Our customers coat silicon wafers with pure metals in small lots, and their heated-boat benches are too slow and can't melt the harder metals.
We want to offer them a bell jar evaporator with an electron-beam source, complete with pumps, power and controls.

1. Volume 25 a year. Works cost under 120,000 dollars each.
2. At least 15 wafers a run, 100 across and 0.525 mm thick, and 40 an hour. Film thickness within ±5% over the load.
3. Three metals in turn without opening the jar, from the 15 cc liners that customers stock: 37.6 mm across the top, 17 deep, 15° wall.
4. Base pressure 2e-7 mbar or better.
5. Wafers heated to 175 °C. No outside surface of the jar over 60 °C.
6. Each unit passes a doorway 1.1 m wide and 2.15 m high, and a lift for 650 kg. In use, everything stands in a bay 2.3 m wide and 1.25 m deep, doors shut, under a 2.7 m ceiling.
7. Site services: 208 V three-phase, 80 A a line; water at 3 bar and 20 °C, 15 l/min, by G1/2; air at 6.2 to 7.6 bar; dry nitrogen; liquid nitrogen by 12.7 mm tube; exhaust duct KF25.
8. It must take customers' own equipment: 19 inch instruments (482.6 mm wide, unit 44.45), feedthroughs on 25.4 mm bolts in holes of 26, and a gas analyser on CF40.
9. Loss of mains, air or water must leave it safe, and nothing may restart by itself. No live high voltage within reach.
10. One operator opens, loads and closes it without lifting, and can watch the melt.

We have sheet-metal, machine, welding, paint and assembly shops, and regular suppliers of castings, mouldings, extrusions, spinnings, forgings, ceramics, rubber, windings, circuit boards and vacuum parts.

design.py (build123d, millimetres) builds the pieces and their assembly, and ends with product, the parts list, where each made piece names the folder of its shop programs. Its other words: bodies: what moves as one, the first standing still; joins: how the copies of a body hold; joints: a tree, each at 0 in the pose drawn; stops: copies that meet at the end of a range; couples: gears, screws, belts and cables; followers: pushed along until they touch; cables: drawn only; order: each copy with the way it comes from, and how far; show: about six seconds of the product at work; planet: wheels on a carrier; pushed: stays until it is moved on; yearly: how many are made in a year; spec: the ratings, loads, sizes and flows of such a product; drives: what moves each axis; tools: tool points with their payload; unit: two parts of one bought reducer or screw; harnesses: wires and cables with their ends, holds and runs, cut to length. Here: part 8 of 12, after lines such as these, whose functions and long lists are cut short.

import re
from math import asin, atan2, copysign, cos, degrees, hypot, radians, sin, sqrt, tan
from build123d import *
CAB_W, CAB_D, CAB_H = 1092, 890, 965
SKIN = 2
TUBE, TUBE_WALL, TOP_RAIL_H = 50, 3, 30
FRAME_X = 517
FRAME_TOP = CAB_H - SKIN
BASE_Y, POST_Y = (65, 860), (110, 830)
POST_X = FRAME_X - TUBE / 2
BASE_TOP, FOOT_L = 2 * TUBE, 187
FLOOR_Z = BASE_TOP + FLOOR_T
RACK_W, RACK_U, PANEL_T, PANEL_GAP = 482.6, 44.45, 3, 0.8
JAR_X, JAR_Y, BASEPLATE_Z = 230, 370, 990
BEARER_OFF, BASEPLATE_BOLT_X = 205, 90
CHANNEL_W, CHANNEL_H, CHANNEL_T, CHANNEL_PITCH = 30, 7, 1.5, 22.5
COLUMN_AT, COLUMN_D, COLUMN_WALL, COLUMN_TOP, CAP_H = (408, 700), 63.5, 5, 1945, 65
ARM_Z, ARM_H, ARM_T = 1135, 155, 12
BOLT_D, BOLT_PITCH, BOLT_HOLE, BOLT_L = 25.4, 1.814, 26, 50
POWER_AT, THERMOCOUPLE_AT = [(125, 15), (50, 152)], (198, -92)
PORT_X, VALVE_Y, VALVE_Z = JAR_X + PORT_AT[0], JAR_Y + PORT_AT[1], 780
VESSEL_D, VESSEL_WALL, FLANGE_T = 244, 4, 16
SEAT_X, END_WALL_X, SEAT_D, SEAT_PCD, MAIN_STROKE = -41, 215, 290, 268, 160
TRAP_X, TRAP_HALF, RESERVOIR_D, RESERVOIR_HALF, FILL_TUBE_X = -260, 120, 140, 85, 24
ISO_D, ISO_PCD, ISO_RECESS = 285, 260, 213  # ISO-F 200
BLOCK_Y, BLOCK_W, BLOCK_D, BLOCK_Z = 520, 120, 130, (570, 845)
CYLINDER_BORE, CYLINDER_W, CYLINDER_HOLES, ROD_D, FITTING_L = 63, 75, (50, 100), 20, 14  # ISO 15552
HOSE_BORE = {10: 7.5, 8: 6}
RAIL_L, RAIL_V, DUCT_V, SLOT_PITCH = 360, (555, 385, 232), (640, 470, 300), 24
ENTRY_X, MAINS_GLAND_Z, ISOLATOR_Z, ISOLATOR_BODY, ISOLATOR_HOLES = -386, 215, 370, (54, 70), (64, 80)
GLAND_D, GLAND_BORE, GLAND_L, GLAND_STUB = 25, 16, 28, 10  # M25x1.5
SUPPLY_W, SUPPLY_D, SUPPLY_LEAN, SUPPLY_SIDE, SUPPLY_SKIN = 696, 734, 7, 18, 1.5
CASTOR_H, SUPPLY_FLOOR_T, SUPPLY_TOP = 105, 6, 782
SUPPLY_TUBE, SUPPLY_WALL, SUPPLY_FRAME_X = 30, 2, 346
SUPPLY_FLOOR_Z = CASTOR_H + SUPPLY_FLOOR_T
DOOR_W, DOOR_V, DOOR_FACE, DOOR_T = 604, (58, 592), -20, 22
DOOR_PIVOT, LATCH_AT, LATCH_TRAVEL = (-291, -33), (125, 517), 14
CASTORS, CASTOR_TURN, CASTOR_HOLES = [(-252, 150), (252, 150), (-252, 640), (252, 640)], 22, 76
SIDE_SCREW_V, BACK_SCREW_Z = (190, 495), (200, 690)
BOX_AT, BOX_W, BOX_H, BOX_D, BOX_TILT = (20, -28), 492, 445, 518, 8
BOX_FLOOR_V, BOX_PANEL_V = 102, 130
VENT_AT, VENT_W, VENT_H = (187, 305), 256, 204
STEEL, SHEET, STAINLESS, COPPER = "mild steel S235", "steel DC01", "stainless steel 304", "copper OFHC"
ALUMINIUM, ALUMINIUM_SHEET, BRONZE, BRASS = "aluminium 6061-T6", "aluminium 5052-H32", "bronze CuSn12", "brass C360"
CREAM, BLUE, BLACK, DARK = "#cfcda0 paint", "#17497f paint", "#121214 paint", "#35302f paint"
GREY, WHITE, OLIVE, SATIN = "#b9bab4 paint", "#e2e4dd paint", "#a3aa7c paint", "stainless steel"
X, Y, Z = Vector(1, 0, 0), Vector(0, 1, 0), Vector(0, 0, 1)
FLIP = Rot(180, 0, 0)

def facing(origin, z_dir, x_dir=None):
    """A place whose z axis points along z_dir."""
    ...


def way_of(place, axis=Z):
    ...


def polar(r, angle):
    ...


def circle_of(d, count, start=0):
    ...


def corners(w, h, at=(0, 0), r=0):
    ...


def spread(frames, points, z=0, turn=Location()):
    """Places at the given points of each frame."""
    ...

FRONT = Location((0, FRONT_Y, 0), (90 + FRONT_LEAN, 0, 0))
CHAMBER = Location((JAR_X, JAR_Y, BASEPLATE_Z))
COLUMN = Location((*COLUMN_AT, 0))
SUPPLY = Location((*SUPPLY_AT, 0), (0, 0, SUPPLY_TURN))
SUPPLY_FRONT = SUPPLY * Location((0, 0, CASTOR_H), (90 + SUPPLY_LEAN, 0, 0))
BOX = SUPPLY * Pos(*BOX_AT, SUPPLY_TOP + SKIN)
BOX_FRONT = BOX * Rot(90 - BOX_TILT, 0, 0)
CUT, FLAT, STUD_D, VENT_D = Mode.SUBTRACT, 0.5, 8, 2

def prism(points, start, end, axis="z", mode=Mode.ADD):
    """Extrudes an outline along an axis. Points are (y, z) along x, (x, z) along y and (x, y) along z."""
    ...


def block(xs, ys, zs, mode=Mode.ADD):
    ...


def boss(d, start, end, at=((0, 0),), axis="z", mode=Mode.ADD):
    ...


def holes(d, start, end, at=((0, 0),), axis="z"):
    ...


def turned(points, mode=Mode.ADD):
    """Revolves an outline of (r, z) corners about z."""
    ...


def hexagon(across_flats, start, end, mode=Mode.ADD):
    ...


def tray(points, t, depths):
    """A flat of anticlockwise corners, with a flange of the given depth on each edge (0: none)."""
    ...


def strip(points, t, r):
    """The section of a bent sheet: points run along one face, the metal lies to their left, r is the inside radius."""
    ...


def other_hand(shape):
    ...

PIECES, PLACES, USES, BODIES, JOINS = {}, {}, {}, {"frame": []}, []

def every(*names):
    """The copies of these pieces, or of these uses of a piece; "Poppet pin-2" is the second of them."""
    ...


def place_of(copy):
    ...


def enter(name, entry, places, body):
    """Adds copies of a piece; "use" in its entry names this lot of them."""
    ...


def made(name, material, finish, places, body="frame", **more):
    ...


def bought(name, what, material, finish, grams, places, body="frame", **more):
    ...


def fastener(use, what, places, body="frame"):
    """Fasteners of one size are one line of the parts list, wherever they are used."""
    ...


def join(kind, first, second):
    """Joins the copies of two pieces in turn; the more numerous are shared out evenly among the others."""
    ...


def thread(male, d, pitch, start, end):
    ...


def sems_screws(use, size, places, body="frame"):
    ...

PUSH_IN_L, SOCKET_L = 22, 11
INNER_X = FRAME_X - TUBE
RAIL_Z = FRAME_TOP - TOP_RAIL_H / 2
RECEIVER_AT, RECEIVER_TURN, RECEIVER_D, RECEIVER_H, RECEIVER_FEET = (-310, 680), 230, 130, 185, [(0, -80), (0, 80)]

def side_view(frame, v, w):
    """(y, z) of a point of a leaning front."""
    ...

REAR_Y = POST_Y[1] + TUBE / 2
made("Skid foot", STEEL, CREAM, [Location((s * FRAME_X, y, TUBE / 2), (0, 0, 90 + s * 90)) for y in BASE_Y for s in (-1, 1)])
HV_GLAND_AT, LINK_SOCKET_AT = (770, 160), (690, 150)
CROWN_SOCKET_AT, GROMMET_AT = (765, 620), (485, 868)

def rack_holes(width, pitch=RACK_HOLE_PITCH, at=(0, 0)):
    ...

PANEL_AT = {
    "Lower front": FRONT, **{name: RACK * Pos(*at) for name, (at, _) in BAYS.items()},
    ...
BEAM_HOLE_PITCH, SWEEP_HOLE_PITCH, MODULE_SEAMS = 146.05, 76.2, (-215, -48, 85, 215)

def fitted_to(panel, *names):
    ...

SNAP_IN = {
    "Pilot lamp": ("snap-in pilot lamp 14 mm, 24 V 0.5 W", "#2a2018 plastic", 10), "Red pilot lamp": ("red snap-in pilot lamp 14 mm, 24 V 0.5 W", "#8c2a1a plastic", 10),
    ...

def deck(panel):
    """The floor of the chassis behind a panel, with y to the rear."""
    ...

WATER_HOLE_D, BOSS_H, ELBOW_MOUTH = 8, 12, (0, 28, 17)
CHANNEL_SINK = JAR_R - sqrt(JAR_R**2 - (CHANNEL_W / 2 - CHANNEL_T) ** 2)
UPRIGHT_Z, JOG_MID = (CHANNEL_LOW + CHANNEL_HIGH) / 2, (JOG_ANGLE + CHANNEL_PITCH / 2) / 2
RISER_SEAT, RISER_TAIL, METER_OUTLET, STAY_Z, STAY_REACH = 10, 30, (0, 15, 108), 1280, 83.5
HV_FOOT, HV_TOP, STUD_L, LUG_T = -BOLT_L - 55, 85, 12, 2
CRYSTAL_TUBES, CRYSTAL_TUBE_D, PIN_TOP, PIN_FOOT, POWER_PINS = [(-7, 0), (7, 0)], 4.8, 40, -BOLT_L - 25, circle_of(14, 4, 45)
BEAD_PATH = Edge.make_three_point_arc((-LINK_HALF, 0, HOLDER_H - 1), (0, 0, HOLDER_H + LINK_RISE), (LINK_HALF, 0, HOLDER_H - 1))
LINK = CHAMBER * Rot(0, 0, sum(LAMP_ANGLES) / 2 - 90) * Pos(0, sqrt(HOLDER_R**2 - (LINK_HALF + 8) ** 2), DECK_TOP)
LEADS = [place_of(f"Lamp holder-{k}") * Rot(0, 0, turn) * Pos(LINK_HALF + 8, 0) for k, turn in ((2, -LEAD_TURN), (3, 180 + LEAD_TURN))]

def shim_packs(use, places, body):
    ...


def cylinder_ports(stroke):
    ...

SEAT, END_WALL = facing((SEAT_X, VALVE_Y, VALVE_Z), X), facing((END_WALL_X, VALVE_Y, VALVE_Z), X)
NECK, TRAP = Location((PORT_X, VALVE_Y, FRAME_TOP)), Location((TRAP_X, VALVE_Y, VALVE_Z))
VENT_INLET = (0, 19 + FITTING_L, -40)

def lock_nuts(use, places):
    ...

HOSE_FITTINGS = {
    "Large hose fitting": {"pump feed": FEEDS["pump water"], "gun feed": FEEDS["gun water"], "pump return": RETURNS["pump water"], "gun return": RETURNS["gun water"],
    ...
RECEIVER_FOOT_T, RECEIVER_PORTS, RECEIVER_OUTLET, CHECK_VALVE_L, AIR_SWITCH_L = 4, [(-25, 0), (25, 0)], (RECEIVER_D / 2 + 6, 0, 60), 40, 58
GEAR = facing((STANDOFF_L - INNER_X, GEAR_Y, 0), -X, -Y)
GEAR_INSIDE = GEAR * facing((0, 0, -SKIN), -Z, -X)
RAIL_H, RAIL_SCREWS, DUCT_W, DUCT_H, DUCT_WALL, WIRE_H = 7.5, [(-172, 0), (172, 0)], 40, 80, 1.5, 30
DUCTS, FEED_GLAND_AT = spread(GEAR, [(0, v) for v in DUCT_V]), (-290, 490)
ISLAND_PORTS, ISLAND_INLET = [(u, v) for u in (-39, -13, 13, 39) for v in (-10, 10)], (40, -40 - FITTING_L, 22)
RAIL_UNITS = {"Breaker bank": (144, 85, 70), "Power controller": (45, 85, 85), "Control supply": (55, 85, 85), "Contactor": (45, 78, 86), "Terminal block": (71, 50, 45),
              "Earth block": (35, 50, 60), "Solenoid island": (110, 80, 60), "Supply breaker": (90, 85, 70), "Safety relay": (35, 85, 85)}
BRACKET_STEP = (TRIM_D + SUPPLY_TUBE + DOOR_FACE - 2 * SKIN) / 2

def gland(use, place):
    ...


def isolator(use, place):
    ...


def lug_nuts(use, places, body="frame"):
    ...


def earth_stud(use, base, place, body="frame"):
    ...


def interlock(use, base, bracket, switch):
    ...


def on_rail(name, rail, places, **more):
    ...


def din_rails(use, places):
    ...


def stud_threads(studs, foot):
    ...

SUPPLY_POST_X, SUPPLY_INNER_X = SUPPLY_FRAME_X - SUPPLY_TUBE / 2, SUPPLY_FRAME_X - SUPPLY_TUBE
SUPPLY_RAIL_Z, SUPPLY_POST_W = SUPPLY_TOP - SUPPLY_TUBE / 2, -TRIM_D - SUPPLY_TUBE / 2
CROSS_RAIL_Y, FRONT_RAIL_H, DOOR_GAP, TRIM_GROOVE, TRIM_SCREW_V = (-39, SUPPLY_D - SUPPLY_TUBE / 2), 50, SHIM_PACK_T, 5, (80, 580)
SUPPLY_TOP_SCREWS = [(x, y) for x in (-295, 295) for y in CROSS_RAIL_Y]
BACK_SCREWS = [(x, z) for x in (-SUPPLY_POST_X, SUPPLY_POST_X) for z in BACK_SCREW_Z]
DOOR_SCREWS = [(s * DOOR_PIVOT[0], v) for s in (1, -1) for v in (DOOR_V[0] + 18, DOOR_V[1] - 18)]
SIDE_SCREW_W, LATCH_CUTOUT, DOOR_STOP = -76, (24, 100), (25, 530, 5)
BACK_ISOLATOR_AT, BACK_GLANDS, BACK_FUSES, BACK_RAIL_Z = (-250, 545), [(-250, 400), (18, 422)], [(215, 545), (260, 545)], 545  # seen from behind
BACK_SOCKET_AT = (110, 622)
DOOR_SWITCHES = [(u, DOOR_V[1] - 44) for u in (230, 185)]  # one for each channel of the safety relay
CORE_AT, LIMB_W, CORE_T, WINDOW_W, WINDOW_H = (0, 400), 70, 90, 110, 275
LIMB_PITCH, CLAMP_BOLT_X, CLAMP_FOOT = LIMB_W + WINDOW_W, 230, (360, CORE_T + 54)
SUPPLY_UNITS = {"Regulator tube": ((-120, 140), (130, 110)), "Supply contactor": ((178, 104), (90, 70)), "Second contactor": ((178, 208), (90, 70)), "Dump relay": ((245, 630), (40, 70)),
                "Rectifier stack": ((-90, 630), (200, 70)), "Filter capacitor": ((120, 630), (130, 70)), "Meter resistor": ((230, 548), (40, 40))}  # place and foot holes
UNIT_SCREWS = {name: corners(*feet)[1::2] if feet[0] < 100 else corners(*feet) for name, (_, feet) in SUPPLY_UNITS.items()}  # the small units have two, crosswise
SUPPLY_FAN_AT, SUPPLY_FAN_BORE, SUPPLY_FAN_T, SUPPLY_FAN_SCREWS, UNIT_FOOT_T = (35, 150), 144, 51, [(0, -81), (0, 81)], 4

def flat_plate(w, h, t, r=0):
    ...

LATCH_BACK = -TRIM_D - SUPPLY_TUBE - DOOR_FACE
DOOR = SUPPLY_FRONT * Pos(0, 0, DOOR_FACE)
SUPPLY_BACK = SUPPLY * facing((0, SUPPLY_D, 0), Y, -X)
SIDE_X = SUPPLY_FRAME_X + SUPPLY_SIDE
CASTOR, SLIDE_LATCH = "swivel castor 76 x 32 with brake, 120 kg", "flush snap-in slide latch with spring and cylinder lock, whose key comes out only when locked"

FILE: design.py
made("Name plate", ALUMINIUM_SHEET, DARK, PLACES["Supply front rail"][1] * Pos(0, -3, SUPPLY_TUBE / 2))
made("Supply top", SHEET, BLUE, SUPPLY * Pos(0, 0, SUPPLY_TOP))
sems_screws("Supply top screw", "M4x8", spread(PLACES["Supply top"], SUPPLY_TOP_SCREWS, SKIN))
made("Supply right side", SHEET, BLUE, SUPPLY * facing((SIDE_X, 0, 0), X))
made("Supply left side", SHEET, BLUE, SUPPLY * facing((-SIDE_X, 0, 0), -X, -Y))
sems_screws("Supply side screw", "M5x10", [SUPPLY_FRONT * facing((s * SIDE_X, v, SIDE_SCREW_W), s * X) for s in (-1, 1) for v in SIDE_SCREW_V])
made("Supply back", SHEET, BLUE, SUPPLY_BACK)
sems_screws("Supply back screw", "M4x8", spread(SUPPLY_BACK, BACK_SCREWS, SKIN + SUPPLY_SKIN))
made("Supply door", SHEET, BLUE, DOOR, "door")
made("Warning plate", ALUMINIUM_SHEET, WHITE, DOOR * Pos(0, 556), "door")
made("Door corner block", ALUMINIUM, "aluminium", spread(DOOR, DOOR_SCREWS), "door")
sems_screws("Door screw", "M4x8", spread(DOOR, DOOR_SCREWS), "door")
DOOR_ENDS = [SUPPLY_FRONT * facing((DOOR_PIVOT[0], v, DOOR_PIVOT[1]), s * Y) for s, v in zip((1, -1), DOOR_V)]
fastener("Door pin", "ISO2338 6x36", spread(DOOR_ENDS, [(0, 0)], -12), "door")
shim_packs("Door washer", spread(DOOR_ENDS, [(0, 0)], -DOOR_GAP), "door")
bought("Door latch", SLIDE_LATCH, "PA6", "black plastic", 75, DOOR * Pos(*LATCH_AT), "door")
bought("Latch slide", SLIDE_LATCH, "zinc", "black paint", 115, DOOR * Pos(*LATCH_AT), "latch")
bought("Castor", CASTOR, STEEL, "blackened steel", 620, spread(SUPPLY, CASTORS, CASTOR_H))
fastener("Castor screw", "ISO4762 M6x10", spread(PLACES["Castor"], corners(CASTOR_HOLES, CASTOR_HOLES), -4, FLIP))
for post in ("Supply front post", "Supply rear post"):
    join("weld", post, "Supply floor")
    join("weld", post, "Supply side rail")
for side in (1, 2):
    join("weld", "Supply cross rail", f"Supply side rail-{side}")
    join("weld", "Supply front rail", f"Supply front post-{side}")
for pair in (("Side panel lug", "Supply front post"), ("Door stop", "Supply front post-2"), ("Right trim", "Top trim"), ("Left trim", "Top trim")):
    join("weld", *pair)
for pair in (("Trim insert", "Left trim"), ("Trim insert", "Right trim"), ("Trim insert", "Top trim"), ("Top edge strip", "Supply side rail"),
             ("Name plate", "Supply front rail-2"), ("Warning plate", "Supply door")):
    join("glue", *pair)
join("press", "Door pin-1", "Door corner block-1")
join("press", "Door pin-2", "Door corner block-2")
join("snap", "Door latch", "Supply door")

# ---------------------------------------------------------------- high-voltage transformer and regulator

LIMBS, COIL_BOARD_T, CORE_CLAMP_T, CORE_CLAMP_FLANGES = [(k * LIMB_PITCH, 0) for k in (-1, 0, 1)], 5, 6, (42, 66)
TIE_BOLTS, COIL_H, END_MARGIN = corners(LIMB_PITCH, CORE_T + 104), WINDOW_H - 2 * COIL_BOARD_T, 55
CORE_HALF = LIMB_PITCH + LIMB_W / 2
# Delta to star at 1.3 T: 11.7 kV behind the rectifier, 10 kV and 0.8 A behind the regulator
PRIMARY = {"turns": 100, "wire": 2.5, "strands": 2, "volts": 208, "amps": 16}
SECONDARY = {"turns": 2400, "wire": 0.8, "volts": 4990, "amps": 0.65}
# From a secondary it is 69 along the surfaces to its primary, and 30 through air to the next one or to a tie bolt
PRIMARY_ROOM, BARRIER_ROOM, SECONDARY_ROOM = (2, 12, COIL_H), (14.5, 5.5, COIL_H), (20, 20, COIL_H - 2 * END_MARGIN)  # gap to the limb, build and height
LEAD_NOTCH, TIE_BOLT_L = (30, 12), 300
RECTIFIER_H, RECTIFIER_POSTS, POST_D, CAPACITOR_H, CAPACITOR_STUDS, TUBE_H = 324, range(-72, 73, 36), 16, 285, [(-30, 0), (30, 0)], 375
RESISTOR_D, RESISTOR_H, DUMP_POSTS, FAN_TERMINALS = 28, 280, [(0, -24), (0, 24)], (-45, 72, 35)


def make_transformer_core():
    with BuildPart() as part:
        block((-CORE_HALF, CORE_HALF), (-CORE_T / 2, CORE_T / 2), (0, LIMB_W))
        for at in LIMBS:
            prism(corners(LIMB_W, CORE_T, at), LIMB_W, LIMB_W + WINDOW_H)
    return part.part


def make_transformer_yoke():
    return flat_plate(2 * CORE_HALF, CORE_T, LIMB_W)


def make_coil_board():
    with BuildPart() as part:
        prism(corners(3 * LIMB_PITCH - 20, CORE_T + 90, r=20), 0, COIL_BOARD_T)
        for at in LIMBS:
            prism(corners(LIMB_W + 4, CORE_T + 4, at, 4), 0, COIL_BOARD_T, mode=CUT)
    return part.part


def winding(gap, build, height):
    with BuildPart() as part:
        for margin, mode in ((gap + build, Mode.ADD), (gap, CUT)):
            prism(corners(LIMB_W + 2 * margin, CORE_T + 2 * margin, r=margin + 3), 0, height, mode=mode)
    return part.part


def make_primary_coil():
    return winding(*PRIMARY_ROOM)


def make_coil_barrier():
    """The secondary's former, with its ends built up solid; the primary's leads leave by a notch at the top."""
    gap, build, _ = BARRIER_ROOM
    tube, collar = winding(*BARRIER_ROOM), winding(gap, build + SECONDARY_ROOM[1], END_MARGIN)
    with BuildPart() as part:
        add(tube)
        with Locations((0, 0, 0), (0, 0, COIL_H - END_MARGIN)):
            add(collar)
        block((-LEAD_NOTCH[0] / 2, LEAD_NOTCH[0] / 2), (-CORE_T, 0), (COIL_H - LEAD_NOTCH[1], COIL_H), CUT)
    return part.part


def make_secondary_coil():
    return winding(*SECONDARY_ROOM)


def make_core_clamp():
    """A channel beside a yoke. The tie bolts draw its wide flange onto the coils' board, and the yoke onto the limbs; the narrow one takes the foot bolts, or eye bolts."""
    t, (narrow, wide) = CORE_CLAMP_T, CORE_CLAMP_FLANGES
    with BuildPart() as part:
        prism(strip([(wide, LIMB_W), (0, LIMB_W), (0, 0), (narrow, 0)], t, t), -CLAMP_BOLT_X - 15, CLAMP_BOLT_X + 15, "x")
        holes(11, 0, t, [(s * CLAMP_BOLT_X, LIMB_W / 2) for s in (-1, 1)], "y")
        holes(9, 0, t, [(s * CLAMP_FOOT[0] / 2, (CLAMP_FOOT[1] - CORE_T) / 2) for s in (-1, 1)])
        holes(11, LIMB_W - t, LIMB_W, [(x, y - CORE_T / 2) for x, y in TIE_BOLTS[2:]])
    return part.part


def make_tie_bolt():
    with BuildPart() as part:
        hexagon(17, 0, 6.4)
        boss(10, -TIE_BOLT_L, 0)
    return part.part


def unit_foot(name):
    feet = SUPPLY_UNITS[name][1]
    prism(corners(feet[0] + 18, feet[1] + 18, r=4), 0, UNIT_FOOT_T)
    holes(6.6, 0, UNIT_FOOT_T, UNIT_SCREWS[name])


def make_regulator_tube():
    with BuildPart() as part:
        unit_foot("Regulator tube")
        prism(corners(108, 108, r=20), 3, 130)
        turned([(0, 130), (50, 130), (50, 230), (38, 236), (38, 262), (58, 266), (58, 340), (14, 346), (14, TUBE_H), (0, TUBE_H)])
    return part.part


def make_supply_contactor():
    with BuildPart() as part:
        unit_foot("Supply contactor")
        prism([(-44, 3), (44, 3), (44, 80), (24, 80), (24, 115), (-24, 115), (-24, 80), (-44, 80)], -36, 36, "x")
    return part.part


def make_rectifier_stack():
    with BuildPart() as part:
        unit_foot("Rectifier stack")
        boss(30, 3, 70, [(-70, 0), (70, 0)])
        for z in (70, 290):
            prism(corners(184, 56), z, z + 8)
        boss(22, 78, 290, [(-75 + 30 * k, 0) for k in range(6)])
        boss(POST_D, 298, RECTIFIER_H, [(x, 0) for x in RECTIFIER_POSTS])
    return part.part


def make_filter_capacitor():
    with BuildPart() as part:
        unit_foot("Filter capacitor")
        prism(corners(112, 84, r=8), 3, 230)
        boss(22, 230, CAPACITOR_H, CAPACITOR_STUDS)
        boss(6, CAPACITOR_H, CAPACITOR_H + STUD_L, CAPACITOR_STUDS)
    return part.part


def make_meter_resistor():
    r = RESISTOR_D / 2
    with BuildPart() as part:
        unit_foot("Meter resistor")
        turned([(0, 3), (r, 3), (r, RESISTOR_H - 20), (r + 7, RESISTOR_H - 20, 6), (r + 7, RESISTOR_H, 6), (0, RESISTOR_H)])
    return part.part


def make_dump_relay():  # falls shut with the contactor, and empties the capacitor to 60 V in 0.05 s
    with BuildPart() as part:
        unit_foot("Dump relay")
        prism(corners(28, 76, r=4), UNIT_FOOT_T, 70)
        boss(26, 70, CAPACITOR_H - 12, DUMP_POSTS)
        boss(POST_D, 70, CAPACITOR_H + 10, DUMP_POSTS)
    return part.part


def make_supply_fan():  # blows in through the floor, beside tube and transformer; 300 m3/h carry their 2.1 kW out of the back's slots, 21 K warmer
    r = SUPPLY_FAN_BORE / 2
    with BuildPart() as part:
        boss(172, 0, UNIT_FOOT_T)
        block((-r - 3, r + 3), (-86, 86), (0, UNIT_FOOT_T), Mode.INTERSECT)
        boss(2 * r + 4, 0, SUPPLY_FAN_T)
        prism(corners(24, 20, FAN_TERMINALS[::2]), 30, FAN_TERMINALS[1], "y")
        holes(2 * r, 0, SUPPLY_FAN_T)
        holes(4.5, 0, UNIT_FOOT_T, SUPPLY_FAN_SCREWS)
        boss(70, 4, SUPPLY_FAN_T)
        with Locations((0, 0, SUPPLY_FAN_T / 2)), PolarLocations(49, 5):
            Box(38, 42, 1.5, rotation=(35, 0, 0))
        with Locations((0, 0, SUPPLY_FAN_T - 1.5)), PolarLocations(r / 2 + 1, 4, 45):
            Box(r, 5, 3)
        for guard in (44, 53, 62):
            turned(corners(3, 3, (guard, SUPPLY_FAN_T - 1.5)))
    return part.part


CORE = SUPPLY * Pos(*CORE_AT, SUPPLY_FLOOR_Z)
CORE_ENDS = [CORE, CORE * Location((0, 0, 2 * LIMB_W + WINDOW_H), (0, 180, 0))]
made("Transformer core", "electrical steel M400-50A", "dark grey steel", CORE)
made("Coil board", "G10 laminate", "#9aa85a plastic", [CORE * Pos(0, 0, LIMB_W + z) for z in (0, WINDOW_H - COIL_BOARD_T)])
made("Primary coil", "copper winding", "copper", spread(CORE, LIMBS, LIMB_W + COIL_BOARD_T))
made("Coil barrier", "insulation winding", "#9aa85a plastic", PLACES["Primary coil"])
made("Secondary coil", "copper winding", "copper", spread(CORE, LIMBS, LIMB_W + COIL_BOARD_T + END_MARGIN))
made("Transformer yoke", "electrical steel M400-50A", "dark grey steel", CORE * Pos(0, 0, LIMB_W + WINDOW_H))
made("Core clamp", STEEL, BLACK, [end * Rot(0, 0, turn) * Pos(0, CORE_T / 2) for end in CORE_ENDS for turn in (0, 180)])
fastener("Clamp bolt", "ISO4017 M10x120", [end * facing((s * CLAMP_BOLT_X, -CORE_T / 2 - CORE_CLAMP_T, LIMB_W / 2), -Y) for end in CORE_ENDS for s in (-1, 1)])
fastener("Clamp nut", "ISO4032 M10", [end * facing((s * CLAMP_BOLT_X, CORE_T / 2 + CORE_CLAMP_T, LIMB_W / 2), Y) for end in CORE_ENDS for s in (-1, 1)])
bought("Tie bolt", f"part-threaded hexagon bolt DIN 931, M10, {TIE_BOLT_L} long, 8.8", STEEL, "zinc steel", 195, spread(CORE, TIE_BOLTS, LIMB_W + WINDOW_H + CORE_CLAMP_T),
       threads=[thread(True, 10, 1.5, 45 - TIE_BOLT_L, -TIE_BOLT_L)])
fastener("Tie nut", "ISO4032 M10", spread(CORE, TIE_BOLTS, LIMB_W - CORE_CLAMP_T, FLIP))
fastener("Core foot bolt", "ISO4017 M8x20", spread(CORE, corners(*CLAMP_FOOT), CORE_CLAMP_T))
for name, what, finish, grams in (
    ("Regulator tube", "series regulator triode 15 kV 1 A on its socket, with heater transformer, grid driver and blower, 208 V 400 W", "aluminium", 7500),
    ("Supply contactor", "three-pole contactor 240 V 50 A with a mirror contact, coil 24 V", "black plastic", 1300),
    ("Dump relay", "normally closed high-voltage dump relay 15 kV with a resistor of 10 kohm for 500 J, coil 24 V 5 W", "#8a5a34 plastic", 900),
    ("Rectifier stack", "three-phase rectifier bridge 30 kV 1 A", "#8a5a34 plastic", 2400),
    ("Filter capacitor", "oil capacitor 1 uF 15 kV with bleeder", "light grey paint", 4200),
    ("Meter resistor", "kilovolt meter resistor 10 Mohm 15 kV 25 W, with a spark gap to its foot", "#8a5a34 plastic", 450),
):
    bought(name, what, SHEET, finish, grams, SUPPLY * Pos(*SUPPLY_UNITS[name][0], SUPPLY_FLOOR_Z))
enter("Supply contactor", {**PIECES["Supply contactor"], "use": "Second contactor"}, SUPPLY * Pos(*SUPPLY_UNITS["Second contactor"][0], SUPPLY_FLOOR_Z), "frame")
PIECES["Filter capacitor"]["threads"] = stud_threads(CAPACITOR_STUDS, CAPACITOR_H)
lug_nuts("Capacitor nut", spread(PLACES["Filter capacitor"], CAPACITOR_STUDS, CAPACITOR_H + 2 * LUG_T))
fastener("Supply unit screw", "ISO4762 M6x10", [place for name, screws in UNIT_SCREWS.items() for place in spread(place_of(name), screws, UNIT_FOOT_T)])
bought("Supply fan", "axial fan 172 x 150 x 51 with finger guard, 400 m3/h, 208 V 35 W", ALUMINIUM, "black paint", 900, SUPPLY * Pos(*SUPPLY_FAN_AT, SUPPLY_FLOOR_Z))
sems_screws("Supply fan screw", "M4x8", spread(PLACES["Supply fan"], SUPPLY_FAN_SCREWS, UNIT_FOOT_T))
for pair in (("Coil board-1", "Transformer core"), ("Primary coil", "Coil board-1"), ("Coil barrier", "Coil board-1"), ("Coil barrier", "Coil board-2"),
             ("Secondary coil", "Coil barrier"), ("Transformer yoke", "Transformer core")):
    join("glue", *pair)

BACK_OUTSIDE, BACK_INSIDE = SUPPLY_BACK * Pos(0, 0, SKIN), SUPPLY * facing((0, SUPPLY_D, 0), -Y)
SUPPLY_DECK = SUPPLY * Pos(0, 0, SUPPLY_FLOOR_Z)
isolator("Supply isolator", BACK_OUTSIDE * Pos(*BACK_ISOLATOR_AT))
for use, at in zip(("Supply mains gland", "Output gland"), BACK_GLANDS):
    gland(use, BACK_OUTSIDE * Pos(*at))
bought("Fuse holder", SNAP_IN["Fuse holder"][0], "PA6", *SNAP_IN["Fuse holder"][1:], spread(BACK_OUTSIDE, BACK_FUSES), use="Tube fuse")
join("snap", "Tube fuse", "Supply back")
din_rails("Supply rail", [BACK_INSIDE * Pos(0, BACK_RAIL_Z)])
on_rail("Supply breaker", "Supply rail", [112])
on_rail("Safety relay", "Supply rail", [47])
on_rail("Control supply", "Supply rail", [0], use="Box supply")
on_rail("Terminal block", "Supply rail", [-110], use="Supply terminals")
earth_stud("Supply mains earth", "Supply back", BACK_INSIDE * Pos(180, 375))
earth_stud("Output earth", "Supply back", BACK_INSIDE * Pos(-100, 395))
earth_stud("Back earth", "Supply back", BACK_INSIDE * Pos(-200, 390))
earth_stud("Supply floor earth", "Supply floor", SUPPLY_DECK * Pos(-225, 250))
earth_stud("Hook earth", "Supply floor", SUPPLY_DECK * Pos(322, 250))
earth_stud("Door earth", "Supply door", DOOR * Pos(-250, 440, -SKIN) * FLIP, "door")
for place in spread(DOOR, DOOR_SWITCHES, LATCH_BACK):
    interlock("Door switch", "Supply front rail-2", place * facing((0, 0, -SKIN), -Z), place * Pos(0, 0, BRACKET_STEP))

# ---------------------------------------------------------------- control box

BOX_LEAN = Rot(90 - BOX_TILT, 0, 0)
BOX_GLANDS = {"Link gland": (-200, 90), "Box gland": (-60, 90)}
BOX_PANEL_SCREWS = spread(PANEL_AT["Beam panel"], rack_holes(RACK_W, BEAM_HOLE_PITCH)) + spread(PANEL_AT["Sweep panel"], rack_holes(RACK_W, SWEEP_HOLE_PITCH))
BOX_RIGHT = BOX * facing((BOX_W / 2, 0, 0), X)


def box_back(v, y=BOX_D):
    """(y, z) at the back of the box, square behind the height v of its leaning front."""
    front = side_view(BOX_LEAN, v, 0)
    return y, front[1] - (y - front[0]) * tan(radians(BOX_TILT))


def make_box_right_side():
    rail = -PANEL_T - 2 * SKIN
    front = [(BOX_H, rail), (BOX_H - 4, rail), (BOX_PANEL_V + 2, rail), (BOX_PANEL_V - 1, rail), (BOX_PANEL_V - 1, 0)]
    with BuildPart() as part:
        tray([(0, 0), (BOX_D, 0), box_back(BOX_H), *[side_view(BOX_LEAN, *p) for p in front]], SKIN, (0, 0, 0, 0, 20, 0, 0, 0))
        prism([side_view(BOX_LEAN, v, -w) for w, v in corners(VENT_W, VENT_H, VENT_AT)], -SKIN, 0, mode=CUT)
        with Locations(*[BOX_RIGHT.inverse() * screw for screw in BOX_PANEL_SCREWS]):
            Cylinder(5.5 / 2, 12, mode=CUT)
    return part.part


def make_box_left_side():
    return other_hand(make_box_right_side())


def make_box_hood():
    with BuildPart() as part:
        prism(strip([box_back(BOX_FLOOR_V), box_back(BOX_H), side_view(BOX_LEAN, BOX_H, 0)], SKIN, SKIN), SKIN - BOX_W / 2, BOX_W / 2 - SKIN, "x")
        holes(GLAND_D + 0.5, BOX_D - SKIN, BOX_D, BOX_GLANDS.values(), "y")
    return part.part


def make_box_floor():
    front = [side_view(BOX_LEAN, v, 0) for v in (BOX_PANEL_V, BOX_FLOOR_V)]
    with BuildPart() as part:
        prism(strip([*front, box_back(BOX_FLOOR_V, BOX_D - SKIN - 0.3)], SKIN, SKIN), SKIN - BOX_W / 2, BOX_W / 2 - SKIN, "x")
    return part.part


def make_vent_screen():
    with BuildPart() as part:
        openings = [place * Wire.make_rect(8, 8) for place in GridLocations(12, 12, 21, 17)]
        extrude(Face(Wire.make_rect(VENT_W + 16, VENT_H + 16), openings), 1, dir=Z, clean=False)
    return part.part


made("Box right side", SHEET, BLUE, BOX_RIGHT)
made("Box left side", SHEET, BLUE, BOX * facing((-BOX_W / 2, 0, 0), -X, -Y))
made("Box hood", SHEET, BLUE, BOX)
made("Box floor", SHEET, BLUE, BOX)
made("Vent screen", SHEET, BLUE, [BOX_FRONT * facing((s * (BOX_W / 2 - SKIN), VENT_AT[1], -VENT_AT[0]), -s * X, Z) for s in (1, -1)])
sems_screws("Box panel screw", "M5x10", BOX_PANEL_SCREWS)
for use, (x, z) in BOX_GLANDS.items():
    gland(use, BOX * facing((x, BOX_D, z), Y))
earth_stud("Box earth", "Box hood", BOX * facing((40, BOX_D - SKIN, 100), -Y))
BOX_SIDES = ("Box right side", "Box left side")
for side, s in zip(BOX_SIDES, (1, -1)):
    fastener(f"{side} nut", "ISO4032 M5", [screw * Pos(0, 0, -PANEL_T - SKIN) * FLIP for screw in BOX_PANEL_SCREWS if s * (BOX.inverse() * screw).position.X > 0])
    join("weld", f"{side} nut", side)
for k, side in enumerate(BOX_SIDES):
    for name in ("Box hood", "Box floor", f"Vent screen-{k + 1}"):
        join("weld", name, side)
    join("rests", side, "Supply top")


# ---------------------------------------------------------------- wiring

BRIDGE_H, SOCKET_H, SOCKET_BACK, MOUNT_H = 16, 20, 14, 5.5
JAR_BRIDGES = {"Falling channel-3": 420, "Falling channel-4": 260, "Rising channel-4": 260}  # heights over the baseplate
COLUMN_BRIDGE_TURN, COLUMN_BRIDGE_Z = 110, 1350
HOOK_EYE_AT, BRIDGE_BAR, CROOK_R, CROOK_D, HOOK_SHANK_L = (130, 690), 5, 7.5, 5, 90


def make_cable_bridge():
    with BuildPart() as part:
        prism([(0, -14), (BRIDGE_H, -14, 3), (BRIDGE_H, 14, 3), (0, 14), (0, 6), (BRIDGE_H - BRIDGE_BAR, 6), (BRIDGE_H - BRIDGE_BAR, -6), (0, -6)], -2, 2, "y")
    return part.part

def make_earthing_hook():  # discharges the capacitor before a hand goes in; it hangs by its crook inside the supply's door
    r, shank = CROOK_R, -HOOK_SHANK_L
    with BuildPart() as part:
        with BuildLine(Plane.XZ) as path:
            FilletPolyline((0, shank), (0, -50), (r, -30), (r, 0), radius=r)
            CenterArc((0, 0), r, 0, 180)
            Line((-r, 0), (-r, -18))
        with BuildSketch(Plane.XY.offset(shank)) as section:
            Circle(CROOK_D / 2)
        sweep(section.sketch, path.wire())
        for d, start, length in ((14, 0, 380), (26, 250, 4), (20, 254, 126)):  # pole, hand guard and grip
            boss(d, shank - start, shank - start - length)
    return part.part


def make_control_socket():
    with BuildPart() as part:
        hexagon(28, 0, 3)
        boss(GLAND_D, -GLAND_STUB, 0)
        boss(19.8, -SOCKET_BACK, 0)
        boss(21, 3, SOCKET_H)
    return part.part


def make_top_grommet():
    with BuildPart() as part:
        turned([(4, -SKIN - 1.5), (7, -SKIN - 1.5), (7, -SKIN), (6, -SKIN), (6, 0), (8, 0), (8, 2, 1), (4, 2, 1)])
    return part.part


def make_tie_mount():
    with BuildPart() as part:
        prism(corners(19, 19, r=2), 0, 1.5)
        prism([(-6, 1.5), (-3, 1.5), (-3, MOUNT_H - 1.5), (3, MOUNT_H - 1.5), (3, 1.5), (6, 1.5), (6, MOUNT_H), (-6, MOUNT_H)], -2.5, 2.5, "y")
    return part.part


UNDER_RAIL = FRAME_TOP - TOP_RAIL_H
FRONT_INSIDE, FLOOR, UP = FRONT * Pos(0, 0, -SKIN) * Rot(0, 180, 0), Pos(0, 0, FLOOR_Z), Rot(0, 0, 90)
# The looms of the panels are tied down in front of the boards, at these places across each chassis
LOOM_Y = 58
LOOM_TIES = {"Mode loom": ("Sequencer panel", [-44]), "Valve loom": ("Sequencer panel", [37, -20]), "Rough gauge loom": ("Rough gauge panel", [-10]),
             "Ion gauge loom": ("Ion gauge panel", [120, 40, -130]), "Heater loom": ("Heater panel", [5]), "Voltage loom": ("Beam panel", [-105]),
             "Emission loom": ("Beam panel", [15]), "Sweep loom": ("Beam panel", [150])}
# Tie mounts: what each is stuck to, and its place, with the bundle along x
MOUNTS = {
    "air 1": ("Gear plate", GEAR_INSIDE * Pos(90, 570) * UP),
    **{f"air {k}": ("Bearer-2", facing((x, JAR_Y + BEARER_OFF, UNDER_RAIL), -Z)) for k, x in enumerate((-300, -140, 200), 2)},
    "gear 1": ("Gear plate", GEAR * Pos(240, 560) * UP), "gear 2": ("Gear plate", GEAR * Pos(240, 405) * UP), "gear 3": ("Gear plate", GEAR * Pos(315, 345)),
    "front 1": ("Lower front", FRONT_INSIDE * Pos(357, 405)),
    **{f"front {k}": ("Lower front", FRONT_INSIDE * Pos(*at) * UP) for k, at in enumerate(((420, 450), (420, 545), (294, 450), (294, 545)), 2)},
    "top 1": ("Gear plate", GEAR * Pos(-215, 230) * UP), "top 2": ("Gear plate", GEAR * Pos(-215, 420) * UP), "top 3": ("Gear plate", GEAR * Pos(-215, 620) * UP),
    "top 4": ("Corner post-2", facing((-POST_X, REAR_Y - TUBE, 820), -Y, Z)),
    **{f"top {k}": ("Top rear rail", facing((x, REAR_Y - TUBE, RAIL_Z), -Y)) for k, x in enumerate((-330, -110, 110, 290), 5)},
    "top 9": ("Corner post-4", facing((INNER_X, POST_Y[1] - 8, 760), -X, Z)),
    **{f"rack {k}": ("Top side rail-1", facing((-POST_X, y, UNDER_RAIL), -Z, Y)) for k, y in enumerate((560, 380), 1)},
    "floor 1": ("Base side rail-1", Pos(-POST_X + 8, 260, BASE_TOP) * UP),
    **{f"floor {k}": ("Floor plate", FLOOR * Pos(x, 165)) for k, x in enumerate((-340, -140, 60), 2)},
    **{f"floor {k}": ("Floor plate", FLOOR * Pos(*at) * UP) for k, at in enumerate(((146, 280), (170, 450)), 5)},
    **{f"flow {k}": ("Floor plate", FLOOR * Pos(x, 825)) for k, x in enumerate((170, -60, -290), 1)},
    **{f"crystal {k}": ("Bearer-2", facing((x, JAR_Y + BEARER_OFF - TUBE / 2, RAIL_Z), -Y)) for k, x in enumerate((60, -50), 1)},
    "flow 4": ("Floor plate", FLOOR * Pos(-420, 690) * UP),
    **{f"gun {k}": ("Floor plate", FLOOR * Pos(445, y) * UP) for k, y in enumerate((620, 500), 1)},
    **{f"return {k}": ("Corner post-4", facing((POST_X - 8, REAR_Y - TUBE, z), -Y, Z)) for k, z in enumerate((320, 560, 800), 1)},
    "return 4": ("Top side rail-2", facing((POST_X, 640, UNDER_RAIL), -Z, Y)),
    "supply 1": ("Supply back", BACK_INSIDE * Pos(30, 462)), "supply 2": ("Supply back", BACK_INSIDE * Pos(-150, 450) * UP), "supply 9": ("Supply back", BACK_INSIDE * Pos(130, 410) * UP),
    "supply 3": ("Supply back", BACK_INSIDE * Pos(-280, 300) * UP), "supply 4": ("Supply back", BACK_INSIDE * Pos(215, 200)),
    **{f"supply {k}": ("Supply floor", SUPPLY_DECK * Pos(*at) * UP) for k, at in enumerate(((-280, 560), (-280, 330), (280, 560), (280, 330)), 5)},
    **{f"post {k}": (f"Supply front post-{k}", SUPPLY_FRONT * facing((s * (SUPPLY_POST_X - 4), v, SUPPLY_POST_W - SUPPLY_TUBE / 2), -Z, Y)) for k, s, v in ((1, -1, 250), (2, 1, 330))},
    **{f"left {k}": ("Gear plate", GEAR_INSIDE * Pos(u, v) * Rot(0, 0, turn)) for k, (u, v, turn) in enumerate(((10, 215, 90), (-90, 380, 135), (-280, 540, 90)), 1)},
    **{f"right {k}": ("Service panel", facing((FRAME_X, y, z), -X, way)) for k, (y, z, way) in enumerate(((690, 300, Z), (690, 480, Z), (610, 600, Y), (440, 600, Y), (280, 600, Y)), 1)},
    "valves 1": ("Seat plate", facing((SEAT_X - FLANGE_T, VALVE_Y, 665), -X)),
    **{f"valves {k}": ("Manifold block", facing((PORT_X - BLOCK_W / 2, y, 700), -X)) for k, y in enumerate((535, 635), 2)},
    "cylinder 1": ("Valve end wall", END_WALL * Pos(-80, -60)), "cylinder 2": ("Main cylinder", END_WALL * facing((-CYLINDER_W / 2, 0, cylinder_ports(MAIN_STROKE)[1]), -X)),
    "trap": ("Trap flange", TRAP * Rot(0, 0, 30) * Pos((VESSEL_D + ISO_D) / 4, 0, -TRAP_HALF) * UP),
    **{f"link {k}": ("Supply back", BACK_OUTSIDE * Pos(295, z) * UP) for k, z in enumerate((620, 260), 1)},
    **{f"{name} {k}": (*fitted_to(panel, "Wide chassis", "Half chassis"), deck(panel) * Pos(u, LOOM_Y)) for name, (panel, places) in LOOM_TIES.items() for k, u in enumerate(places, 1)},
    "Sweep loom 2": ("Beam panel", PANEL_AT["Beam panel"] * Pos(185, 60, -PANEL_T) * FLIP * UP),
    **{f"Sweep loom {k}": ("Sweep panel", PANEL_AT["Sweep panel"] * Pos(u, -30, -PANEL_T) * FLIP) for k, u in enumerate((160, 60, -60, -140), 3)},
}
BRIDGES = [place_of(channel) * facing((0, z - UPRIGHT_Z, CHANNEL_H - CHANNEL_SINK), Y, Z) for channel, z in JAR_BRIDGES.items()]
BRIDGES += [COLUMN * Rot(0, 0, COLUMN_BRIDGE_TURN) * Pos(COLUMN_D / 2, 0, COLUMN_BRIDGE_Z)]
LUG_BRIDGE = COLUMN * Pos(-ARM_T / 2, -118, ARM_Z + ARM_H / 2)
HOOK_EYE = SUPPLY * facing((SIDE_X - SUPPLY_SKIN, *HOOK_EYE_AT), Y, -X)
HOOK = HOOK_EYE * facing((BRIDGE_H - BRIDGE_BAR / 2, 2 - sqrt((CROOK_R - CROOK_D / 2) ** 2 - (BRIDGE_BAR / 2) ** 2), 0), Y)
SOCKETS = {"Crown socket": place_of("Service panel") * Pos(*CROWN_SOCKET_AT), "Link socket": place_of("Service panel") * Pos(*LINK_SOCKET_AT),
           "Supply socket": BACK_OUTSIDE * Pos(*BACK_SOCKET_AT)}
made("Cable bridge", STAINLESS, SATIN, BRIDGES, ["jar"] * len(JAR_BRIDGES) + ["frame"])
made("Cable bridge", STAINLESS, SATIN, HOOK_EYE, use="Hook eye")
made("Cable bridge", STAINLESS, SATIN, LUG_BRIDGE, "jar", use="Lug bridge")
bought("Earthing hook", "earthing hook on a glass-fibre pole, 480 long", "G10 laminate", "#b5651d plastic", 180, HOOK)
join("weld", "Hook eye", "Supply right side")
join("weld", "Lug bridge", "Hoist lug")
join("rests", "Earthing hook", "Hook eye")
for use, place in SOCKETS.items():
    bought("Control socket", "M23 panel socket, 12 poles, single-hole fixing M25x1.5", "zinc", "nickel", 45, place, use=use, threads=[thread(True, GLAND_D, 1.5, 0, -GLAND_STUB)])
    lock_nuts(f"{use} nut", place * Pos(0, 0, -SKIN) * FLIP)
bought("Top grommet", "rubber grommet for a hole of 12", "rubber CR", "black rubber", 1, Pos(*GROMMET_AT, CAB_H))
bought("Tie mount", "self-adhesive cable tie mount 19 x 19", "PA6", "white plastic", 0.8, [place for _, place in MOUNTS.values()])
for copy, base in zip(every("Cable bridge"), [*JAR_BRIDGES, "Hoist column"]):
    join("weld", copy, base)
for copy, mount in zip(every("Tie mount"), MOUNTS.values()):
    join("glue", copy, mount[0])


def point(place, x=0, y=0, z=0):
    return list((place * Pos(x, y, z)).position)


def beside_jar(r, angle, z):
    return point(CHAMBER, *polar(r, angle), z)


def ties(kind, bundle):
    """The holds on the mounts of one kind, for a bundle of that diameter."""
    return {name: {"tie": copy, "at": point(place, z=MOUNT_H + bundle / 2), "along": list(way_of(place, X))}
            for (name, (_, place)), copy in zip(MOUNTS.items(), every("Tie mount")) if name.startswith(kind)}


def end(copy, by, at, out, row=None, **more):
    """A wire end on a copy; at, out and row are in that piece's own frame."""
    place = place_of(copy)
    return {"on": every(copy)[0], "by": by, "at": point(place, *at), "out": list(way_of(place, out)), **({"row": list(way_of(place, row))} if row else {}), **more}


def hose_end(copy, at, out):
    return end(copy, "fitting", at, out)


def lug(nut, out, **more):
    """A ring lug under a nut, whose wire leaves that way in the nut's frame."""
    return end(nut, "ring M6", (0, 0, -LUG_T), out, Z, **more)


def rail_end(copy, side, u=0, pitch=11):
    """A row of terminals on the upper (1) or lower (-1) side of a rail unit."""
    height = RAIL_UNITS[every(copy)[0].rpartition("-")[0]][1]
    return end(copy, "ferrule", (u, side * height / 2, WIRE_H - RAIL_H), side * Y, X, pitch=pitch)


def isolator_end(use, side):
    return end(use, "ferrule", (0, side * ISOLATOR_BODY[1] / 2, -50), side * Y, X, pitch=18)


def socket_back(use):
    return end(use, "solder", (0, 0, -SOCKET_BACK), -Z, pins={str(k): point(place_of(use), *at, -SOCKET_BACK) for k, at in enumerate(circle_of(14, 9) + circle_of(5, 3), 1)})


def in_gland(use):
    return {"by": every(use)[0], "at": point(place_of(use), z=(GLAND_L - GLAND_STUB) / 2), "along": list(way_of(place_of(use)))}


def fork(place, at, along=X):
    return {"at": point(place, *at), "along": list(way_of(place, along))}


TERMINAL_L = {"ferrule": 5, "ring": 11, "spade": 12, "screw": 2, "solder": 1, "C13": 44, "D-sub": 34, "KK": 6, "Micro-Fit": 8, "M12": 40, "M23": 64, "SMA": 14, "BNC": 28}


def leaving(stop, toward):
    """Where a run leaves an end or a hold for that point, and its way there."""
    at = Vector(stop["at"])
    way = Vector(stop["out"]) if "out" in stop else Vector(stop["along"]) * copysign(1, Vector(stop["along"]).dot(Vector(toward) - at))
    return at + way * TERMINAL_L.get(stop.get("by", "tie").split()[0], 0), way


def free_length(start, points, finish):
    """The length of a fair curve between two ends or holds, with a little slack."""
    path = [start["at"], *points, finish["at"]]
    (first, out), (last, back) = leaving(start, path[1]), leaving(finish, path[-2])
    return round(1.01 * Spline(first, *map(Vector, points), last, tangents=(out, -back)).length + 0.2, 1)


def harness(name, after, ends, holds, runs, **more):
    """Gives each stretch of the runs its free length, unless it has one."""
    stops, listed = ends | holds, []
    for run in runs:
        run = run if isinstance(run, dict) else {"via": run}
        names = [k for k, item in enumerate(run["via"]) if isinstance(item, str)]
        via = [run["via"][0]]
        for a, b in zip(names, names[1:]):
            start, *points, finish = run["via"][a : b + 1]
            via += points if points and isinstance(points[0], int) else [free_length(stops[start], points, stops[finish]), *points]
            via.append(finish)
        listed.append({**run, "via": via})
    ends = {key: {word: value for word, value in stop.items() if "board" not in stop or word not in ("on", "by", "at")} for key, stop in ends.items()}
    return {"name": name, "after": after, "ends": ends, "holds": holds, "runs": listed, **more}


def chain(net, wire, amps, *pins):
    """Wires from pin to pin."""
    return [[net, a, b, wire, amps] for a, b in zip(pins, pins[1:])]


def cable(size, d, start, finish, amps, *nets, kind="cable"):
    """A cable with one core for each net, pin to like pin; None skips a pin."""
    cores = [[net, str(k), str(k), "green-yellow" if net == "PE" else colour, 0 if net == "PE" else amps] for k, (net, colour) in enumerate(zip(nets, ("brown", "black", "grey", "blue")), 1) if net]
    return {"kind": f"{len(cores)}x{size} {kind}", "d": d, "from": start, "to": finish, "cores": cores}


def pair_cable(start, finish, first_pins, *nets):
    """The two cores of a switch in a contactor's coil, on neighbouring pins at each end."""
    cores = [[net, *[str(pin + k) for pin in first_pins], colour, 0.2] for k, (net, colour) in enumerate(zip(nets, ("brown", "black")))]
    return {"kind": "2x0.5 cable", "d": 4.8, "from": start, "to": finish, "cores": cores}


def single(name, after, start, finish, points, size, d, amps, *nets, kind="cable"):
    """One cable from end to end."""
    return harness(name, after, {"start": start, "finish": finish}, {}, [["start", *points, "finish"]], cables=[cable(size, d, "start", "finish", amps, *nets, kind=kind)])


def bridge_tie(k):
    return {"tie": f"Cable bridge-{k}", "at": point(BRIDGES[k - 1], BRIDGE_H + 5), "along": [0, 0, -1]}


MOUTHS = {
    **{port: hose_end(copy, (0, 0, PUSH_IN_L), Z) for name, ports in HOSE_FITTINGS.items() for port, copy in zip(ports, every(name))},
    **{port: hose_end(copy, (0, 0, PUSH_IN_L), Z) for port, copy in zip(("crystal in", "crystal out", "hook"), every("Crystal union", "Return union"))},
    **{port: hose_end(copy, (PUSH_IN_L, 0, SOCKET_L), X) for port, copy in zip(("baffle in", "baffle out", "coil in", "coil out"), every("Cooling elbow"))},
    **{port: hose_end(copy, ELBOW_MOUTH, Y) for port, copy in zip(("wall in", "wall out", "outer in", "outer out", "inner in", "inner out"), every("Water elbow"))},
    **{port: hose_end(copy, (0, 0, -RISER_TAIL), -Z) for port, copy in zip(("riser", "return riser"), every("Riser fitting"))},
    **{port: hose_end(copy, (0, 0, -BOLT_L - SOCKET_L), -Z) for port, copy in zip(("body in", "body out"), every("Water feedthrough"))},
    "island": hose_end("Solenoid island-1", ISLAND_INLET, -Y), "vent": hose_end("Vent valve-1", VENT_INLET, Y),
    "receiver in": hose_end("Air receiver", (*RECEIVER_PORTS[0], RECEIVER_H + CHECK_VALVE_L), Z), "receiver out": hose_end("Receiver fitting", (0, 0, PUSH_IN_L), Z),
}
HOSE_HOLDS = {"jar 1": bridge_tie(2), "jar 2": bridge_tie(3), "column": bridge_tie(4)}


def hose(name, d, *run):
    """One hose from mouth to mouth."""
    start, end = run[0], run[-1]
    return {"name": name, "after": "@services", "ends": {start: MOUTHS[start], end: MOUTHS[end]}, "holds": {hold: HOSE_HOLDS[hold] for hold in run[1:-1] if isinstance(hold, str)},
            "runs": [list(run)], "cables": [{"kind": f"PU hose {d}x{HOSE_BORE[d]}", "d": d, "from": start, "to": end}]}


def chamber_pins(copy):
    """The vacuum side of a power feedthrough, with a screwed barrel on each pin."""
    place = place_of(copy)
    return {"on": copy, "by": "screw", "at": point(place, z=PIN_TOP), "out": [0, 0, 1], "pins": {str(k): point(place, *at, PIN_TOP) for k, at in enumerate(POWER_PINS, 1)}}


def lamp_end(k, place, at=0):
    """On that lamp holder, at the start (0) or the end (1) of a string of beads."""
    return {"on": f"Lamp holder-{k}", "by": "screw", "at": point(place, *(BEAD_PATH @ at)), "out": list(way_of(place, (BEAD_PATH % at) * (1 - 2 * at)))}


def through_beads(place, count=7):
    return [point(place, *(BEAD_PATH @ (k / 8))) for k in range(1, count + 1)]


# Water, 3 bar, in four branches from the supply manifold to the return manifold: baffle, then the diffusion pump's coil, 2 l/min; crystal, 0.5 l/min;
# gun body, then hearth, 7.6 l/min through its flow switch; jar wall, then the outer and inner head rings, 2 l/min, with two hanging loops for the hoist's stroke.
# Air, 6.2 bar, from its regulator through check valve and receiver to the solenoid island; dry nitrogen, 0.3 bar, from its regulator to the vent valve.
HOSES = [
    hose("Baffle feed", 10, "pump feed", 595, [150, 690, 535], [-190, 580, 535], "baffle in"),
    hose("Pump coil feed", 10, "baffle out", 250, [-215, 185, 450], "coil in"),
    hose("Pump coil return", 10, "coil out", 655, [-150, 520, 405], [0, 640, 445], [150, 690, 475], "pump return"),
    hose("Crystal feed", 8, "crystal feed", 535, [228, 580, 600], "crystal in"),
    hose("Crystal return", 8, "crystal out", 600, [212, 550, 570], "crystal return"),
    hose("Gun feed", 10, "gun feed", 625, [285, 590, 590], [395, 455, 760], "body in"),
    hose("Gun link", 10, "body out", 215, [345, 283, 872], [300, 308, 892], "gun in"),
    hose("Gun return", 10, "gun out", 675, [312, 482, 850], [300, 540, 570], "gun return"),
    hose("Riser feed", 8, "jar feed", 585, [350, 640, 550], [450, 620, 720], "riser"),
    hose("Jar feed", 8, "meter", 168, [448, 735, 1410], "column", 695, [375, 738, 1060], [325, 700, 1000], [275, 662, 1060], "jar 1", 232, "wall in"),
    hose("Outer ring feed", 8, "wall out", 158, beside_jar(270, 72, 590), "outer in"),
    hose("Inner ring feed", 8, "outer out", 233, beside_jar(215, 128, 622), beside_jar(155, 138, 635), "inner in"),
    hose("Jar return", 8, "inner out", 452, beside_jar(255, 109, 595), "jar 2", 700, [168, 652, 1060], [226, 695, 1000], [284, 738, 1060], "hook"),
    hose("Riser return", 8, "return riser", 630, [362, 775, 640], [360, 730, 520], [320, 700, 480], "jar return"),
    hose("Air feed", 8, "air", 240, [-295, 715, 460], "receiver in"),
    hose("Island feed", 8, "receiver out", 160, [-398, 572, 190], "island"),
    hose("Nitrogen feed", 8, "nitrogen", 460, [172, 620, 515], "vent"),
]
# In the chamber: the two quartz lamps in series (240 V, 8.3 A) and the two windings of the sweep coil (12 V, 3 A), each from its four-pin feedthrough.
HEATER_WIRE = "1.5 mm2 white mica"  # nickel-clad, for 540 C; beads shield it where the lamps shine on it
CHAMBER_LEADS = [
    harness("Lamp leads", "Shutter blade-1", {"pins": chamber_pins("Power feedthrough-2"), "right": lamp_end(2, LEADS[0]), "left": lamp_end(3, LEADS[1])},
            {"fork": fork(CHAMBER, (*POWER_AT[1], 85), Z)},
            [{"via": via, "dressed": True} for via in (
                ["pins", "fork"], ["right", 417, *through_beads(LEADS[0], 8), beside_jar(196, 9, 200), beside_jar(190, 17, 150), beside_jar(184, 42, 125), beside_jar(168, 66, 115), "fork"],
                ["left", 667, *through_beads(LEADS[1], 8), beside_jar(196, 215, 200), beside_jar(190, 207, 150), beside_jar(182, 178, 135), beside_jar(182, 145, 135), beside_jar(182, 110, 135), beside_jar(172, 82, 125), "fork"])],
            wires=[["LAMP 1", "pins.1", "right.1", HEATER_WIRE, 8.3], ["LAMP 2", "pins.2", "left.1", HEATER_WIRE, 8.3]]),
    harness("Lamp link", "Shutter blade-1", {"left": lamp_end(4, LINK), "right": lamp_end(1, LINK, 1)}, {},
            [{"via": ["left", *through_beads(LINK), "right"], "dressed": True}], wires=[["LAMP LINK", "right.1", "left.1", HEATER_WIRE, 8.3]]),
    {"name": "Sweep leads", "after": "Shutter blade-1",
     "ends": {"pins": chamber_pins("Power feedthrough-1"), "coil": {"on": "Sweep coil-1", "by": "lead", "at": point(place_of("Sweep coil-1"), 48, -25), "out": [0, -1, 0]}},
     "runs": [{"via": ["coil", 257, point(CHAMBER, 70, -112, 163), point(CHAMBER, 115, -80, 150), point(CHAMBER, 125, 5, 110), "pins"], "cover": "white braid", "dressed": True}],
     "wires": [[net, f"coil.{k}", f"pins.{k}", "0.5 mm2 white PTFE", 3] for k, net in enumerate(("SWEEP X1", "SWEEP X2", "SWEEP Y1", "SWEEP Y2"), 1)]},
]


def mains_cable(name, after, entry, switch, earth, loop, size, d, amps, lines):
    """From outside through its gland; the lines go up to the isolator, and the earth in a slack loop to a stud of its own."""
    place, nets = place_of(entry), [*lines, "PE"]
    ends = {"works": {"by": "open", "at": point(place, z=GLAND_L + 16), "out": list(way_of(place, -Z))}, "jacket": {"by": "strip", **fork(place, (0, 0, -20), -Z)},
            "isolator": isolator_end(switch, -1), "earth": earth}
    cord = cable(size, d, "works", "jacket", amps, *nets, kind="oil-resistant PVC cable")
    wires = [[net, f"jacket.{pin}", "earth.1" if net == "PE" else f"isolator.{pin}", f"{size} mm2 {colour}", load] for net, pin, _, colour, load in cord["cores"]]
    runs = [["works", "gland", "jacket"], {"via": ["jacket", "isolator"], "cover": "sleeve"}, ["jacket", *[point(place, *at) for at in loop], "earth"]]
    return harness(name, after, ends, {"gland": in_gland(entry)}, runs, cables=[cord], wires=wires)


def in_duct(k, ends):
    """Breakouts and runs of one duct: the wires of each end go in by the nearest slot, and join the bundle just in front of it."""
    duct = DUCTS[k - 1]
    near = {name: at for name, at in ((name, (duct.inverse() * Pos(*stop["at"])).position) for name, stop in ends.items()) if abs(at.Y) < 50}
    slots = sorted(round(at.X / SLOT_PITCH) for at in near.values())[1:]
    holds = {f"duct {k} slot {slot}": fork(duct, ((slot + 0.5) * SLOT_PITCH, 0, WIRE_H)) for slot in slots}
    runs = [{"via": list(holds), "in": f"Wiring duct-{k}"}]
    for name, at in near.items():
        slot = round(at.X / SLOT_PITCH)
        runs.append({"via": [name, point(duct, slot * SLOT_PITCH, copysign(DUCT_W / 2 - 3, at.Y), WIRE_H), f"duct {k} slot {max(slot, slots[0])}"], "dressed": True})
    return holds, runs


def behind(copy, depth, by="solder", pitch=6):
    """The terminals on the back of a panel control."""
    return end(copy, by, (0, 0, -depth), -Z, X, pitch=pitch)


def control_run(tie, name, stop):
    """From a tie on the lower front, in a loop to the back of a control."""
    u, v, w = (FRONT_INSIDE.inverse() * Pos(*stop["at"])).position
    tie_u, tie_v, _ = (FRONT_INSIDE.inverse() * MOUNTS[tie][1]).position
    return [tie, point(FRONT_INSIDE, tie_u, tie_v + 28, 45), point(FRONT_INSIDE, (u + tie_u) / 2, (v + tie_v + 28) / 2, w + 36), name]


# Terminals in groups of four ways, from the rear to the front; the switchgear is wired to their upper side and the machine to their lower side
TERMINAL_GROUPS = ("hoist", "instruments", "jar flow", "gun flow", "sequencer", "orders", "set points", "diffusion pump", "hatch", "vane pump", "lamps", "filament")
CONTACTORS = ("K vane", "K diffusion", "K lamps", "K filament", "K raise", "K lower", "K run")
HEATER_LINE, LINE, FUSED = ((f"{size} mm2 black", f"{size} mm2 red") for size in (4, 2.5, 1))
CONTROL, COMMON, EARTH = "0.5 mm2 blue 600 V", "0.5 mm2 white 600 V", "2.5 mm2 green-yellow"


def terminals(name, side=-1):
    strip_number, place = divmod(TERMINAL_GROUPS.index(name), 3)
    return rail_end(f"Terminal block-{strip_number + 1}", side, (place - 1) * SLOT_PITCH, 6)
